**Hand-over after the visit to a biobank: 81-place cryovial storage box with lid**

The biobank keeps 2 ml screw-cap vials in freezers and over liquid nitrogen. Its present boxes hold spilled liquid in corners nobody can reach. It wants a reusable box with 81 places, nine by nine. We expect to sell 200,000 a year.

**Must fit**
- Racks for cryoboxes of nominal 133 x 133 x 52 mm. The tightest bay is 135 mm wide and deep and 54 mm high.
- Vials with bodies of 10.5 to 12.4 mm, caps up to 13.5 mm, 45 to 49 mm tall, up to 3.5 g full.

**In use**
- Staff find a place with the box closed, and the lid must never go on turned round.
- A gloved hand needs at least 10 mm of each vial standing clear. No vial may lean more than 10 degrees.
- The lid comes off by hand with under 15 N. If someone picks up a full box by its lid, it should not drop.
- Full boxes are stacked ten high.
- Whole racks are lifted by hand, so an empty box may weigh 220 g at most.
- Liquid nitrogen must run in and out freely. Range: -196 °C to a 121 °C autoclave cycle, empty and open. Washing is with mild detergent and 70% ethanol.
- Every surface that a leaking vial can wet must be reachable for washing, without tools.

**Money and making**
- Works cost: 2.00 euros at most.
- Our plastics moulding shop makes it. Its moulds have no moving cores inside a part, and an undercut can be forced off the steel only if it is a few tenths of a millimetre.
- Hand work: 20 seconds a box.

# The design

## What the rack and the vials leave me

The bay allows 135 mm. I take the nominal 133 mm footprint and keep the 2 mm for frost and flexing walls. A 49 mm vial needs about 50 mm inside, so the 54 mm bay leaves 4 mm for floor, top and clearance.

The load cases are:

- **Stack:** a full box weighs about 185 g + 81 x 3.5 g = 469 g, or 4.6 N. Nine boxes put 41 N on the lowest; I rate it for 60 N.
- **Lifted by the lid:** everything below the lid hangs from it, about 4.2 N.
- **Lid pulled off:** up to 15 N must not bring the vials' holder out with it.
- **Holder pressed in by hand:** I allow 100 N.

## Where the vials stand, and how the box comes apart

| Question | Option | Verdict |
|---|---|---|
| Cells | Moulded in one with the base | 81 deep cups, each needing its own drain and brush. Loses on washing |
| | 16 slotted strips | 64 crossings; at one second each, 64 s against 20 s. Loses |
| | **One lift-out grid, open below** | Chosen |
| Lid | Hinged | Only 2 mm of bay is left outside the box, too little for a hinge knuckle, and frost locks it |
| | Full-depth lid over the base | A third wall each side. Even at 134 mm outside, the pitch falls to 13.9 mm and the webs to 0.7 mm at their feet |
| | **Rim to rim, guided by the grid's collar** | Chosen |
| Resin | PP | Cloudy, and brittle far above -196 °C |
| | Polysulfone | At about 12 euros/kg, 0.185 kg costs 2.2 euros: over the whole target |
| | **PC** | Clear, stands 121 °C; about 0.56 euros at 3 euros/kg |

The grid's collar rises 8 mm above the base's rim, so one wall locates both grid and lid. Lid and base share one tray shape, 26.1 mm high, turned over about a diagonal. Closed, they measure 52.2 mm, plus 0.1 mm for index lines on the lid.

All three pieces are PC. A PP grid would shrink about 0.04 mm/m per kelvin more: 130 mm x 0.00004 x 216 K = 1.1 mm. That is more than the whole 0.5 mm of play, and it would pull the grid off its catches.

## Thin trays that still fill

Mass settles the walls. Making both trays 2 mm throughout would add about 47 cm³, or 56 g, and bring the box to 241 g. I use walls of 1.4 mm and floors of 1.1 mm. From a central gate to a corner of the rim, the plastic runs about 93 + 25 = 118 mm, or 107 floor thicknesses. That is close to what the press can fill, so I go no thinner.

Floor and top each have four 5 mm holes and four slots of 38 x 1.5 mm. Nitrogen passes through the lid, down the open cells, under the grid and out. The base's holes lie under web crossings, where no vial stands.

## A cell for thin and thick vials

The pitch is 14.2 mm, which leaves 0.7 mm between 13.5 mm caps when their vials stand centred. Each cell is 12.8 mm wide at its throat, so a 12.4 mm vial has 0.2 mm a side. Draft of 0.5 degree opens the foot to 13.2 mm, and a 0.5 mm lead-in opens the mouth to 13.8 mm.

The thinnest vial sets the depth of the webs. A 10.5 mm body can shift about 2.5 mm between throat and foot, over 24.5 mm: 6 degrees, or 8 across a corner. With its centre of gravity at about 27 mm, it rights itself from atan(5.25/27) = 11 degrees.

The webs stop 3 mm above the floor for drainage and 5 mm below the collar's top. The collar's top is 33 mm above the floor, so a 45 mm vial stands 12 mm clear.

## Holding the grid without trapping the mould

Lugs on the collar would need recesses inside the base, and so moving cores inside it. I put four hooks on the base instead. Blades rise through the floor to form their undersides, and the openings they leave also drain. The collar has blind pockets on its outside, which short slides form.

Each hook catches by 0.5 mm. Its upper ramp stands 15 degrees from the wall and its lower one 45 degrees. I estimate 13 N/mm of wall stiffness at each hook, so 4 x 13 x 0.5 = 26 N presses on the ramps. At friction 0.2, the 45 degree ramps turn this into 26 x 1.2/0.8 = 39 N to pull the grid out; at the 0.3 I take for the lid, it is 48 N. Either is well above the lid's drag and still a hand's pull. A thumb in the notch of a hooked wall bows it out and frees one side at a time.

Eight ribs, 3 mm high, carry the collar and eight web ends. The contact under the collar alone is about 8 x 1.05 x 1.35 = 11 mm², so 100 N gives less than 9 MPa; PC yields at about 60 MPa.

## Holding the lid without a latch

The skirt has 0.25 mm of play a side. Four ribs in two of its walls press the collar by 0.35 mm, and four pads in the other two centre it with 0.05 mm. At about 13.4 N/mm each, the sum is 4 x 13.4 x 0.4 = 21.4 N. Friction of 0.3 turns that into 6.4 N of hold.

One corner of all three pieces is bevelled. Turned any other way, the lid's bevel lands on a square corner of the collar, and the lid stays up. Lid and base have thumb notches on different sides, so each hand finds a free edge.

## Three mouldings

| Piece | Material | Process | What it asks of the shape |
|---|---|---|---|
| Base | White PC | Injection moulding, central gate | 1 degree wall draft; gate mark sunk in a 0.2 mm dimple; blades under the hooks |
| Grid | Blue PC | Injection moulding on 81 cores, four edge gates | Draft in every cell; collar widest at the parting line; a short slide on each of the two sides with pockets |
| Lid | Clear PC | Injection moulding, polished tool | Pads of 0.3 mm strip off the core; grip ribs run to the ceiling, so they have no undercut; index lines engraved in the tool |

The grid's gate marks, trimmed to 0.5 mm at most, sit in four reliefs inside the base's rim. There the gap is 0.25 + 0.4 = 0.65 mm.

The box has no bought parts. Vials, caps and O-rings are the user's consumables; I check the fit with 25 microtubes of 10.5 mm body, 13 mm cap and 45 mm height.

## Putting it together

1. Trim the gates and set the base in a nest.
2. Press the grid down, bevels together, until the hooks click and it stands on the ribs.
3. Gauge the corner and centre cells.
4. Put the lid on for delivery. In use, the vials go in from above first, and then the lid.

## Against the brief

| Target | Verdict |
|---|---|
| 81 places, vials 10.5 to 12.4 mm, caps to 13.5 mm | Met: 12.8 mm throat, 14.2 mm pitch |
| 49 mm vials | Met: 50 mm inside, 49.8 mm over the gate dimple |
| 135 x 135 x 54 mm bay | Met: 52.3 mm high. The grip ribs bow the lid to an estimated 134 mm, so thick frost will rub; that stays open until the box has been tried in a frosted bay |
| Find a place when closed | Met: clear top with index lines, counted from the bevel; numbers are printed later |
| Lid on one way only | Met: one of four; a square corner of the collar overlaps the lid's bevel by about 2 mm |
| 10 mm of vial clear | Met: 12 mm |
| Lean under 10 degrees | Met: 8 at worst |
| Lid off under 15 N | To be tested: about 7 N with the lid's weight, perhaps 3 to 11 N with moulding scatter |
| Full box held by its lid | Missed: 6.4 N nominal against 4.2 N, but the low end of the scatter drops it. A lid 80 K warmer than the box grows 0.34 mm a side and has hardly any grip. Carry the box by its base. I hold back release until the lid catches on the collar by shape, not friction alone, and tests show that it carries a full box with the lid 80 K warmer and still lets go under 15 N. The model doesn't have this catch yet: its lid still holds by friction alone |
| Stack of ten | Rim met: with the lid pushed fully aside, 41 N on about 415 x 0.4 mm is 0.25 MPa, against PC's 60 MPa. Sag of the thin top to be tested |
| 220 g | Met: about 185 g, of which 45 g for each tray and 95 g for the grid |
| -196 to 121 °C, nitrogen flow | To be tested. Steam weakens PC cycle by cycle, so the tests must also settle how many autoclave cycles the box lasts |
| Washing without tools | Access met with the grid out. The pull is to be tested: 39 N at friction 0.2, but 26 x 1.4/0.6 = 61 N at 0.4. Mild detergent suits PC. 70% ethanol can craze it under strain, so hooks and grip ribs must pass a wash test while strained before release. Strong alkalis and solvents craze PC |
| 2.00 euros | Not costed beyond 0.56 euros of PC; press time, hand work and the moulds' share at 200,000 a year have still to be priced. PC, three pieces, no bought parts and no inside cores serve it |
| 20 s of hand work | To be tested; gates to trim, one press, cells to gauge and one lid |

design.py (build123d, millimetres) builds the pieces and their assembly, and ends with product, the parts list, where each made piece names the folder of its shop programs. Its other words: bodies: what moves as one, the first standing still; joins: how the copies of a body hold; joints: a tree, each at 0 in the pose drawn; after: joints that move first; holds_by: the pair that keeps a setting, or hand, or load; loose: taken away before the rest moves; stops: copies that meet at the end of a range; order: each copy with the way it comes from, and how far; show: about six seconds of the product at work; carries: the load of its use; yearly: how many are made in a year; spec: the ratings, loads, sizes and flows of such a product; turn: leaves its place by turning.

FILE: design.py
import math

from build123d import *


# Base and lid: two trays that meet rim to rim
SIZE, INSIDE_H = 133, 50  # cryobox
WALL, FLOOR = 1.4, 1.1
TRAY_H = INSIDE_H / 2 + FLOOR  # closed, 0.2 over the cryobox's 52: a floor of 1 fills only at the press's limit
DRAFT, FINE_DRAFT = 1, 0.5
CORNER_R, EDGE_R = 2.5, 1.5
INNER_CORNER_R, INNER_EDGE_R = 1.2, 0.5
LEAD_IN = 0.5  # on both rims, the collar and every cell's mouth
BEVEL = 5.5  # keys the corner at place 1
NOTCHED, PLAIN = (0, 180), (90, 270)  # the walls of a tray
NOTCH_W, NOTCH_H = 26, 2.7  # thumb notch in two opposite rims
VENT_D, VENT_AT = 5, 40.5
SLOT_L, SLOT_W, SLOT_AT = 38, 1.5, 62.5  # warp relief
RIB_T, RIB_OUT, RIB_RAMP = 1.4, 2.5, 5
PAD_L, PAD_H, PAD_DOWN = 14.5, 4, 6  # the pads that centre the lid between its notched walls, below its rim
PAD_OUT, PAD_RAMP = 0.3, 1  # low enough to strip off the core
GRIP, GRIP_W, GRIP_DOWN = 0.35, 2, 3  # four low ribs in the lid's plain walls press the collar, from this far below the rim
LINE_L, LINE_W, LINE_H = 118, 0.6, 0.1
DIMPLE_D, DIMPLE_H = 4, 0.2  # sinks the base's gate mark
RELIEF, RELIEF_L, RELIEF_H = 0.4, 6, 1.8  # four pockets inside the base's rim clear the grid's gate marks

# Snap: four hooks in the base, ramped both ways, so that the grid comes out for washing:
# with 40 N, or a side at a time when a thumb in the notch bows the wall out
HOOK_L, HOOK_LAND, HOOK_Z = 8, 0.6, 12
CATCH, CATCH_PLAY = 0.5, 0.05  # in the collar's pockets
PUSH_IN, PULL_OUT = 15, 45  # the ramps' angles
DRAIN_W, SHUT_OFF = 2.2, 3  # the opening under each hook, and the draft where steel meets steel

# Grid
CELLS, PITCH = 9, 14.2
CELL, CELL_R = 12.8, 0.2  # cryovial hole, 12.7 to 13.8 clear
PLAY = 0.25  # a side, between the collar and either tray
COLLAR_R, COLLAR_BACK = 1, 0.2  # its inner face stands back from the outer cells
COLLAR_UP = 8  # above the base's rim
WEB_DOWN = 5  # below the collar's top
DRAIN_GAP = 3  # between the floor and the webs
TAG, TAG_T = 3.5, 1.2  # the flat for a number, in a corner of each cell
RIB_PLAY = 0.5  # between the collar's top and the lid's ribs

COLLAR = SIZE - 2 * (WALL + PLAY)
RIB_AT, PAD_AT, GRIP_AT = 1.5 * PITCH, 3 * PITCH, 3.5 * PITCH
GATE_AT = 1.5 * PITCH  # the grid is gated at the ends of two webs
HOOK_AT = DRAIN_AT = 2.5 * PITCH
POCKET_L = HOOK_L + 4 * PLAY
GRID_Z = FLOOR + DRAIN_GAP
COLLAR_DOWN = TRAY_H - GRID_Z
GRID_H = COLLAR_DOWN + COLLAR_UP
THROAT = GRID_H - WEB_DOWN - LEAD_IN

# Vials: skirted 2 ml screw-cap microtubes, 10.5 body, 13 cap, 45 long
VIAL_H, TUBE_H, TUBE_D, TUBE_WALL, CONE_H = 45, 43.2, 10.5, 1, 6  # wall, cone and skirt
FLANGE_D, FLANGE_T = 12.6, 1
KNURLS, KNURL_H, KNURL_W = 18, 7, 0.8
CAP_D, CAP_H, CAP_WALL, CAP_WELL = 13, 8, 0.9, 1.5
CAP_RIBS, CAP_RIB = 30, 0.5
RING_CORD = 1
CAP_Z = VIAL_H - CAP_H
VIALS = {  # place numbers, by the colour of the cap
    "Natural": [12, 13, 14, 21, 24, 30, 33, 39, 40, 41, 48, 51, 57, 60, 66, 67, 68],
    "Green": [22, 31, 58],
    "Yellow": [23, 49],
    "Pink": [32, 59],
    "Blue": [50],
}

LID_X, LID_Y, LID_TURN = 106, 48, -32
LID_ROLL = -90


def slope(angle):
    return math.tan(math.radians(angle))


def place(number):
    row, column = divmod(number - 1, CELLS)
    return (column - CELLS // 2) * PITCH, (CELLS // 2 - row) * PITCH


def facing_down(z):
    """Turned over about the diagonal through the bevel."""
    return Plane((0, 0, z), x_dir=(0, -1, 0), z_dir=(0, 0, -1))


def keyed(size, radius):
    """A square whose bevel keeps the same distance from the rim as its sides."""
    with BuildSketch() as outline:
        Rectangle(size, size)
        chamfer(outline.vertices().sort_by(lambda v: v.X - v.Y)[0], BEVEL - (SIZE - size) * (1 - math.sqrt(0.5)))
        fillet(outline.vertices(), radius)
    return outline.sketch


def on_wall(z, inward=0):
    """A point of a section through a tray's +X wall, from its inner face."""
    return SIZE / 2 - WALL - (TRAY_H - z) * slope(DRAFT) - inward, z


def bar(section, length):
    with BuildPart() as strip:
        with BuildSketch(Plane.XZ):
            Polygon(*section, align=None)
        extrude(amount=length / 2, both=True)
    return strip.part


def pairs(feature, at, walls):
    """A feature of the +X wall, twice on each of those walls."""
    with BuildPart() as pattern:
        with Locations(*[Rot(Z=wall) for wall in walls]), GridLocations(0, 2 * at, 1, 2):
            add(feature)
    return pattern.part


def ribs(top, ramp=0):
    """Eight tapered ribs that rise from the floor; their ends slope down from the wall by ramp."""
    reach = RIB_OUT + RIB_T
    section = [on_wall(top), on_wall(top - ramp, reach), on_wall(FLOOR, reach), on_wall(FLOOR, -WALL / 2)]
    with BuildPart() as rib:
        with BuildSketch(Plane.XY.offset(FLOOR)), Locations((SIZE / 2 - WALL, 0)):
            SlotCenterToCenter(2 * RIB_OUT, RIB_T)
        extrude(amount=top, taper=FINE_DRAFT)
        add(bar(section, 2 * RIB_T), mode=Mode.INTERSECT)
    return pairs(rib.part, RIB_AT, NOTCHED + PLAIN)


def grips():
    """They run up from the ceiling, so they need no undercut, and end in a ramp that leads the collar in."""
    section = [on_wall(TRAY_H - 2 * LEAD_IN), on_wall(TRAY_H - GRIP_DOWN, PLAY + GRIP), on_wall(FLOOR, PLAY + GRIP), on_wall(FLOOR, -WALL / 2)]
    with BuildPart() as grip:
        with BuildSketch(Plane.XY.offset(FLOOR)):
            Rectangle(2 * SIZE, GRIP_W)
        extrude(amount=TRAY_H, taper=FINE_DRAFT)
        add(bar(section, 2 * GRIP_W), mode=Mode.INTERSECT)
    return pairs(grip.part, GRIP_AT, PLAIN)


def tray_outside():
    with BuildPart() as outside:
        with BuildSketch(facing_down(TRAY_H)):
            add(keyed(SIZE, CORNER_R))
        extrude(amount=TRAY_H, taper=DRAFT)
        fillet(outside.edges().group_by(Axis.Z)[0], EDGE_R)
    return outside.part


def tray(holes_at):
    """The shell of base and lid."""
    with BuildPart() as room:
        with BuildSketch(facing_down(TRAY_H)):
            add(keyed(SIZE - 2 * WALL, INNER_CORNER_R))
        extrude(amount=TRAY_H - FLOOR, taper=DRAFT)
        fillet(room.edges().group_by(Axis.Z)[0], INNER_EDGE_R)
    with BuildPart() as shell:
        add(tray_outside())
        add(room.part, mode=Mode.SUBTRACT)
        with BuildSketch(facing_down(TRAY_H)):
            add(keyed(SIZE - 2 * (WALL - LEAD_IN), INNER_CORNER_R + LEAD_IN))
        extrude(amount=2 * LEAD_IN, taper=45, mode=Mode.SUBTRACT)
        with BuildSketch(Plane.YZ), Locations((0, TRAY_H)):
            Trapezoid(NOTCH_W, NOTCH_H, 45, rotation=180, align=(Align.CENTER, Align.MIN))
        extrude(amount=SIZE, both=True, mode=Mode.SUBTRACT)
        with BuildSketch():
            with GridLocations(2 * holes_at, 2 * holes_at, 2, 2):
                Circle(VENT_D / 2)
            with PolarLocations(SLOT_AT, 4):
                SlotOverall(SLOT_L, SLOT_W, rotation=90)
        extrude(amount=FLOOR, mode=Mode.SUBTRACT)
    return shell.part


def hooks(length, play=0):
    """The base's hooks; with play, the pockets that take them."""
    out, low, top = PLAY + CATCH + play, HOOK_Z - play, HOOK_Z + HOOK_LAND + play
    run = out + WALL / 2
    section = [on_wall(low, out), on_wall(low - run / slope(PULL_OUT), out - run), on_wall(top + run / slope(PUSH_IN), out - run), on_wall(top, out)]
    return pairs(bar(section, length), HOOK_AT, NOTCHED)


def drains():
    """The way from the base's underside up to each hook's lower ramp, which the mould's steel takes."""
    wall = on_wall(HOOK_Z)[0]
    with BuildPart() as drain:
        for z in (0, HOOK_Z):
            spread = (HOOK_Z - z) * slope(SHUT_OFF)
            with BuildSketch(Plane.XY.offset(z)), Locations((wall + (HOOK_Z - z) * slope(FINE_DRAFT), 0)):
                Rectangle(DRAIN_W + spread, POCKET_L + 2 * spread, align=(Align.MAX, Align.CENTER))
        loft(ruled=True)
    return pairs(drain.part, HOOK_AT, NOTCHED)


def reliefs():
    """Open to the rim, so they need no undercut; below, they run out in a ramp that drains."""
    low = TRAY_H - RELIEF_H
    section = [on_wall(TRAY_H, RELIEF), on_wall(low - 6 * RELIEF, RELIEF), on_wall(low, -RELIEF), on_wall(TRAY_H, -RELIEF)]
    return pairs(bar(section, RELIEF_L), GATE_AT, PLAIN)


def make_base():
    with BuildPart() as base:
        add(tray(DRAIN_AT))  # its holes lie under web crossings, where no vial stands
        add(ribs(GRID_Z))  # they carry the grid
        add(drains(), mode=Mode.SUBTRACT)
        add(hooks(HOOK_L))
        add(reliefs(), mode=Mode.SUBTRACT)
        for z, d, mode in ((FLOOR, DIMPLE_D + FLOOR, Mode.ADD), (0, DIMPLE_D, Mode.SUBTRACT)):  # the floor keeps its thickness over the dimple
            with BuildSketch(Plane.XY.offset(z)):
                Circle(d / 2)
            extrude(amount=DIMPLE_H, taper=45, mode=mode)
    return base.part


def make_lid():
    top, low = TRAY_H - PAD_DOWN, TRAY_H - PAD_DOWN - PAD_H
    pad = [on_wall(low + PAD_OUT, PAD_OUT), on_wall(low), on_wall(top), on_wall(top - PAD_RAMP, PAD_OUT)]
    with BuildPart() as line:
        with BuildSketch(facing_down(0)):
            Rectangle(LINE_L, LINE_W)
        extrude(amount=LINE_H, taper=45)
    with BuildPart() as lid:
        add(tray(VENT_AT))
        add(ribs(TRAY_H - COLLAR_UP - RIB_PLAY, RIB_RAMP))  # their ramps steer a leaning cap aside
        add(grips())
        add(pairs(bar(pad, PAD_L), PAD_AT, NOTCHED))
        with Locations(Rot(), Rot(Z=90)), GridLocations(PITCH, 0, CELLS - 1, 1):
            add(line.part)  # the index that places are read by: engraved in the tool, without its numbers
    return lid.part


def grid_outside():
    """Widest at the base's rim, where the mould parts; both ways it follows the trays' draft."""
    with BuildPart() as outside:
        with BuildSketch(Plane.XY.offset(COLLAR_DOWN)):
            add(keyed(COLLAR, COLLAR_R))
        extrude(amount=COLLAR_UP, taper=DRAFT)
        with BuildSketch(facing_down(COLLAR_DOWN)):
            add(keyed(COLLAR, COLLAR_R))
        extrude(amount=COLLAR_DOWN, taper=DRAFT)
    return outside.part


def opening(grown):
    """The collar's inner outline, grown from the cells' throats."""
    return keyed((CELLS - 1) * PITCH + CELL + 2 * grown, CELL_R + grown)


def cells(grown):
    with BuildSketch() as squares:
        with GridLocations(PITCH, PITCH, CELLS, CELLS):
            RectangleRounded(CELL + 2 * grown, CELL + 2 * grown, CELL_R + grown)
        add(opening(grown), mode=Mode.INTERSECT)
    return squares.sketch


def tags(back):
    """The last cell has its tag in the opposite corner."""
    leg = TAG + PITCH - CELL - back * math.sqrt(2)
    with BuildSketch() as corners:
        with Locations(*[place(n) for n in range(1, CELLS**2)], Location(place(CELLS**2), 180)), Locations((PITCH / 2, -PITCH / 2)):
            Polygon((0, 0), (0, leg), (-leg, 0), align=None)
    return corners.sketch


def make_grid():
    with BuildPart() as cores:
        with BuildSketch():
            add(cells(THROAT * slope(FINE_DRAFT)))
        extrude(amount=THROAT, taper=FINE_DRAFT)
        with BuildSketch(facing_down(THROAT)):
            add(tags(0))
        extrude(amount=TAG_T - LEAD_IN, taper=FINE_DRAFT, mode=Mode.SUBTRACT)
    with BuildPart() as mouths:  # upside down, from the collar's top
        Box(SIZE, SIZE, WEB_DOWN, align=(Align.CENTER, Align.CENTER, Align.MIN))
        with BuildSketch(Plane.XY.offset(WEB_DOWN)):
            add(cells(LEAD_IN))
            add(tags(LEAD_IN), mode=Mode.SUBTRACT)
        extrude(amount=LEAD_IN, taper=45)
        with BuildSketch():
            add(opening(COLLAR_BACK))
        extrude(amount=WEB_DOWN + LEAD_IN, taper=FINE_DRAFT, mode=Mode.INTERSECT)
    with BuildPart() as grid:
        add(grid_outside())
        with Locations(facing_down(GRID_H)):
            add(mouths.part, mode=Mode.SUBTRACT)
        fillet(grid.edges().group_by(Axis.Z)[-1], LEAD_IN)
        add(cores.part, mode=Mode.SUBTRACT)
        with Locations((0, 0, -GRID_Z)):
            add(hooks(POCKET_L, CATCH_PLAY), mode=Mode.SUBTRACT)
    return grid.part


def make_vial_tube():
    r, bore, neck = TUBE_D / 2, TUBE_D / 2 - TUBE_WALL, CAP_Z - FLANGE_T
    with BuildPart() as tube:
        with BuildSketch(Plane.XZ):
            Polygon((0, TUBE_WALL / 2), (bore, CONE_H), (bore, 0), (r, 0), (r, TUBE_H), (bore, TUBE_H),
                    (bore, CONE_H + 1.5 * TUBE_WALL), (0, 2 * TUBE_WALL), align=None)
            with Locations((bore, neck)):
                Rectangle(FLANGE_D / 2 - bore, FLANGE_T, align=Align.MIN)
        revolve(axis=Axis.Z)
        with BuildSketch(facing_down(neck)), PolarLocations(r, KNURLS):
            Rectangle(KNURL_W, KNURL_W)
        extrude(amount=KNURL_H)
    return tube.part


def make_vial_cap():
    r, bore, skirt = TUBE_D / 2, TUBE_D / 2 - TUBE_WALL, (CAP_D - CAP_RIB) / 2
    seat, well = TUBE_H - CAP_Z + RING_CORD, CAP_H - CAP_WELL
    with BuildPart() as cap:
        with BuildSketch(Plane.XZ):
            Polygon((r, 0), (skirt, 0), (skirt, CAP_H), (bore - CAP_WALL, CAP_H), (bore - CAP_WALL, well), (0, well),
                    (0, well - CAP_WALL), (bore, well - CAP_WALL), (bore, seat), (r, seat), align=None)
        revolve(axis=Axis.Z)
        fillet(cap.edges().group_by(Axis.Z)[-1].filter_by(GeomType.CIRCLE), CAP_RIB / 2)
        with BuildSketch(), PolarLocations(skirt, CAP_RIBS):
            Rectangle(CAP_RIB, CAP_RIB)
        extrude(amount=CAP_H - CAP_RIB)
    return cap.part


def make_vial_ring():
    with BuildPart() as ring:
        Torus((TUBE_D - RING_CORD) / 2, RING_CORD / 2)
    return ring.part


def stood(z, *colours):
    return [Pos(*place(n), FLOOR + z) for colour in colours for n in VIALS[colour]]


LID_ON = Location(facing_down(2 * TRAY_H))
LID_ASIDE = Pos(LID_X, LID_Y) * Rot(Z=LID_TURN) * Rot(X=90 + DRAFT) * Pos(0, SIZE / 2 - TRAY_H * slope(DRAFT), -2 * TRAY_H) * LID_ON * Rot(Z=LID_ROLL)

way = (LID_ON * LID_ASIDE.inverse()).wrapped.Transformation()
turn, shift = way.GetRotation(), Vector(way.TranslationPart())
SWING, ABOUT = math.degrees(turn.GetRotationAngle()), Vector(turn.X(), turn.Y(), turn.Z()).normalized()
SEATED = shift.dot(ABOUT) / ABOUT.Z
chord = shift - Vector(0, 0, SEATED)
PIVOT = (chord + ABOUT.cross(chord) / slope(SWING / 2)) / 2
PICKED_UP, CLEAR = 100, SEATED + TRAY_H

if __name__ == "__main__":
    tube, cap, ring = make_vial_tube(), make_vial_cap(), make_vial_ring()
    assembly = Compound(children=[
        Location() * make_base(),  # Base-1
        Pos(0, 0, GRID_Z) * make_grid(),  # Grid-1
        LID_ASIDE * make_lid(),  # Lid-1
        *[at * tube for at in stood(0, *VIALS)],  # Vial tube
        *[at * ring for at in stood(TUBE_H + RING_CORD / 2, *VIALS)],  # Vial ring
        *[at * cap for at in stood(CAP_Z, "Natural")],  # Natural cap
        *[at * cap for at in stood(CAP_Z, "Green")],  # Green cap
        *[at * cap for at in stood(CAP_Z, "Yellow")],  # Yellow cap
        *[at * cap for at in stood(CAP_Z, "Pink")],  # Pink cap
        *[at * cap for at in stood(CAP_Z, "Blue")],  # Blue cap
    ])

UP = [0, 0, 1]
VIAL = {"bought": "screw-cap microtube 2 ml with O-ring cap", "material": "PP medical", "prop": True}
CAPS = {n: f"{colour} cap-{k}" for colour in VIALS for k, n in enumerate(VIALS[colour], 1)}
UNITS = {n: [f"Vial tube-{k}", f"Vial ring-{k}", CAPS[n]] for k, n in enumerate(CAPS, 1)}
BY_BASE = {"grip": "Base-1", "at": [0, -SIZE / 2, TRAY_H / 2], "source": "worked"}
BY_LID = {"grip": "Lid-1", "at": (LID_ASIDE * Pos(WALL / 2 - SIZE / 2, 0, TRAY_H - NOTCH_H)).position, "source": "worked"}  # at a thumb notch
ON_COLLAR = {**BY_LID, "joint": "lid.slide", "hold": "Base-1", "by": [["Lid-1", "Grid-1"]]}  # level over the box
BY_VIAL = {"joint": "vial 66", "grip": CAPS[66], "at": [*place(66), FLOOR + VIAL_H - 1], "hold": "Base-1", "by": [[UNITS[66][0], "Grid-1"]], "source": "worked"}
product = {
    "name": "81-place cryovial storage box with lid",
    "yearly": 200000,
    "pieces": {
        "Base": {"folder": "base", "material": "PC", "finish": "#f6f6fc plastic"},
        "Grid": {"folder": "grid", "material": "PC", "finish": "#4a94f5 plastic"},
        "Lid": {"folder": "lid", "material": "PC", "finish": "clear"},
        "Vial tube": {**VIAL, "finish": "#eef0f6 translucent plastic"},
        "Vial ring": {**VIAL, "material": "rubber EPDM", "finish": "black rubber"},
        "Natural cap": {**VIAL, "finish": "#ffffff clear plastic"},
        "Green cap": {**VIAL, "finish": "#30c080 clear plastic"},
        "Yellow cap": {**VIAL, "finish": "#e0cc18 clear plastic"},
        "Pink cap": {**VIAL, "finish": "#f06098 clear plastic"},
        "Blue cap": {**VIAL, "finish": "#18b0e8 clear plastic"},
    },
    "bodies": {"box": ["Base-1", "Grid-1"], "lid": ["Lid-1"], **{f"vial {n}": unit for n, unit in UNITS.items()}},
    "joins": [["Grid-1", "Base-1", "snap"]],
    "joints": [
        {"name": "lid", "type": "turn-slide", "on": "box", "moves": "lid", "at": PIVOT, "axis": UP, "about": ABOUT, "loose": True,
         "range": {"slide": [SEATED, PICKED_UP], "turn": [0, SWING]}, "after": {"lid.slide": PICKED_UP, "lid.turn": SWING}, "holds_by": ["Lid-1", "Grid-1"]},
        # A vial is also free to turn and lean in its cell
        *[{"name": f"vial {n}", "type": "slide", "on": "box", "moves": f"vial {n}", "at": [*place(n), FLOOR], "axis": UP,
           "range": [0, VIAL_H], "loose": True} for n in UNITS],
    ],
    "stops": [{"joint": "lid.slide", "at": SEATED, "between": ["Lid-1", "Base-1"]}],
    "carries": [{"on": ["Base-1"], "newtons": 60}],  # a stack of full boxes, which bears on the base's rim through the closed lid
    "order": [
        {"put": ["Base-1"]},
        {"put": ["Grid-1"], "from": UP, "travel": GRID_H},
        *[{"put": unit, "from": UP, "travel": VIAL_H} for unit in UNITS.values()],
        {"put": ["Lid-1"], "from": UP, "travel": PICKED_UP},
    ],
    "show": [
        {"move": {"vial 66": VIAL_H}, "seconds": 1},
        {"move": {"vial 66": 0}, "seconds": 1},
        {"move": {"lid.slide": PICKED_UP}, "seconds": 0.8},
        {"move": {"lid.turn": SWING}, "seconds": 1.7},
        {"move": {"lid.slide": SEATED}, "seconds": 1.5},
    ],
    "spec": {
        "mates": [["Base-1", "cryobox"], ["Grid-1", "cryovial hole"]],
        # Coolant and washing wet the box; samples touch only their vials. It is autoclaved empty, with the lid off.
        "wetted": ["Base-1", "Grid-1", "Lid-1"], "meets": ["water", "ethanol", "liquid nitrogen", "autoclave"], "range_c": [-196, 121],
        "loads": [{"on": "Grid-1", "newtons": 30, "way": UP}, {"on": "Grid-1", "newtons": 100, "way": [0, 0, -1]}],
        "acts": [
            {"act": "draw from the rack", **BY_BASE, "mate": "cryobox bay", "from": 0, "to": SIZE, "by": ["shelf friction"], "curve": [[0, 0.7], [SIZE, 0.7]]},
            {"act": "lift", **BY_BASE, "mate": "bench", "from": 0, "to": 2 * TRAY_H, "by": [], "curve": [[0, 2], [2 * TRAY_H, 2]]},
            {"act": "lid off", **ON_COLLAR, "from": SEATED, "to": CLEAR,
             "curve": [[SEATED + lift, force] for lift, force in ((0, 7), (1, 5), (4.5, 3), (5.5, 0.4), (TRAY_H, 0.4))]},
            {"act": "stand the lid aside", **BY_LID, "mate": "bench", "from": TRAY_H, "to": 0, "by": [], "curve": [[TRAY_H, -0.4], [0, -0.4]]},
            {"act": "tube from hole", **BY_VIAL, "from": 0, "to": VIAL_H, "curve": [[0, 0.02], [VIAL_H, 0.02]]},
            {"act": "tube into hole", **BY_VIAL, "from": VIAL_H, "to": 0, "curve": [[VIAL_H, -0.02], [0, -0.02]]},
            {"act": "pick the lid up", **BY_LID, "mate": "bench", "from": 0, "to": TRAY_H, "by": [], "curve": [[0, 0.4], [TRAY_H, 0.4]]},
            {"act": "lid on", **ON_COLLAR, "from": CLEAR, "to": SEATED,
             "curve": [[SEATED + lift, force] for lift, force in ((TRAY_H, -0.4), (5.5, -0.4), (4.7, 5.5), (4.5, 2.5), (1, 4.5), (0, 7))]},
        ],
    },
}
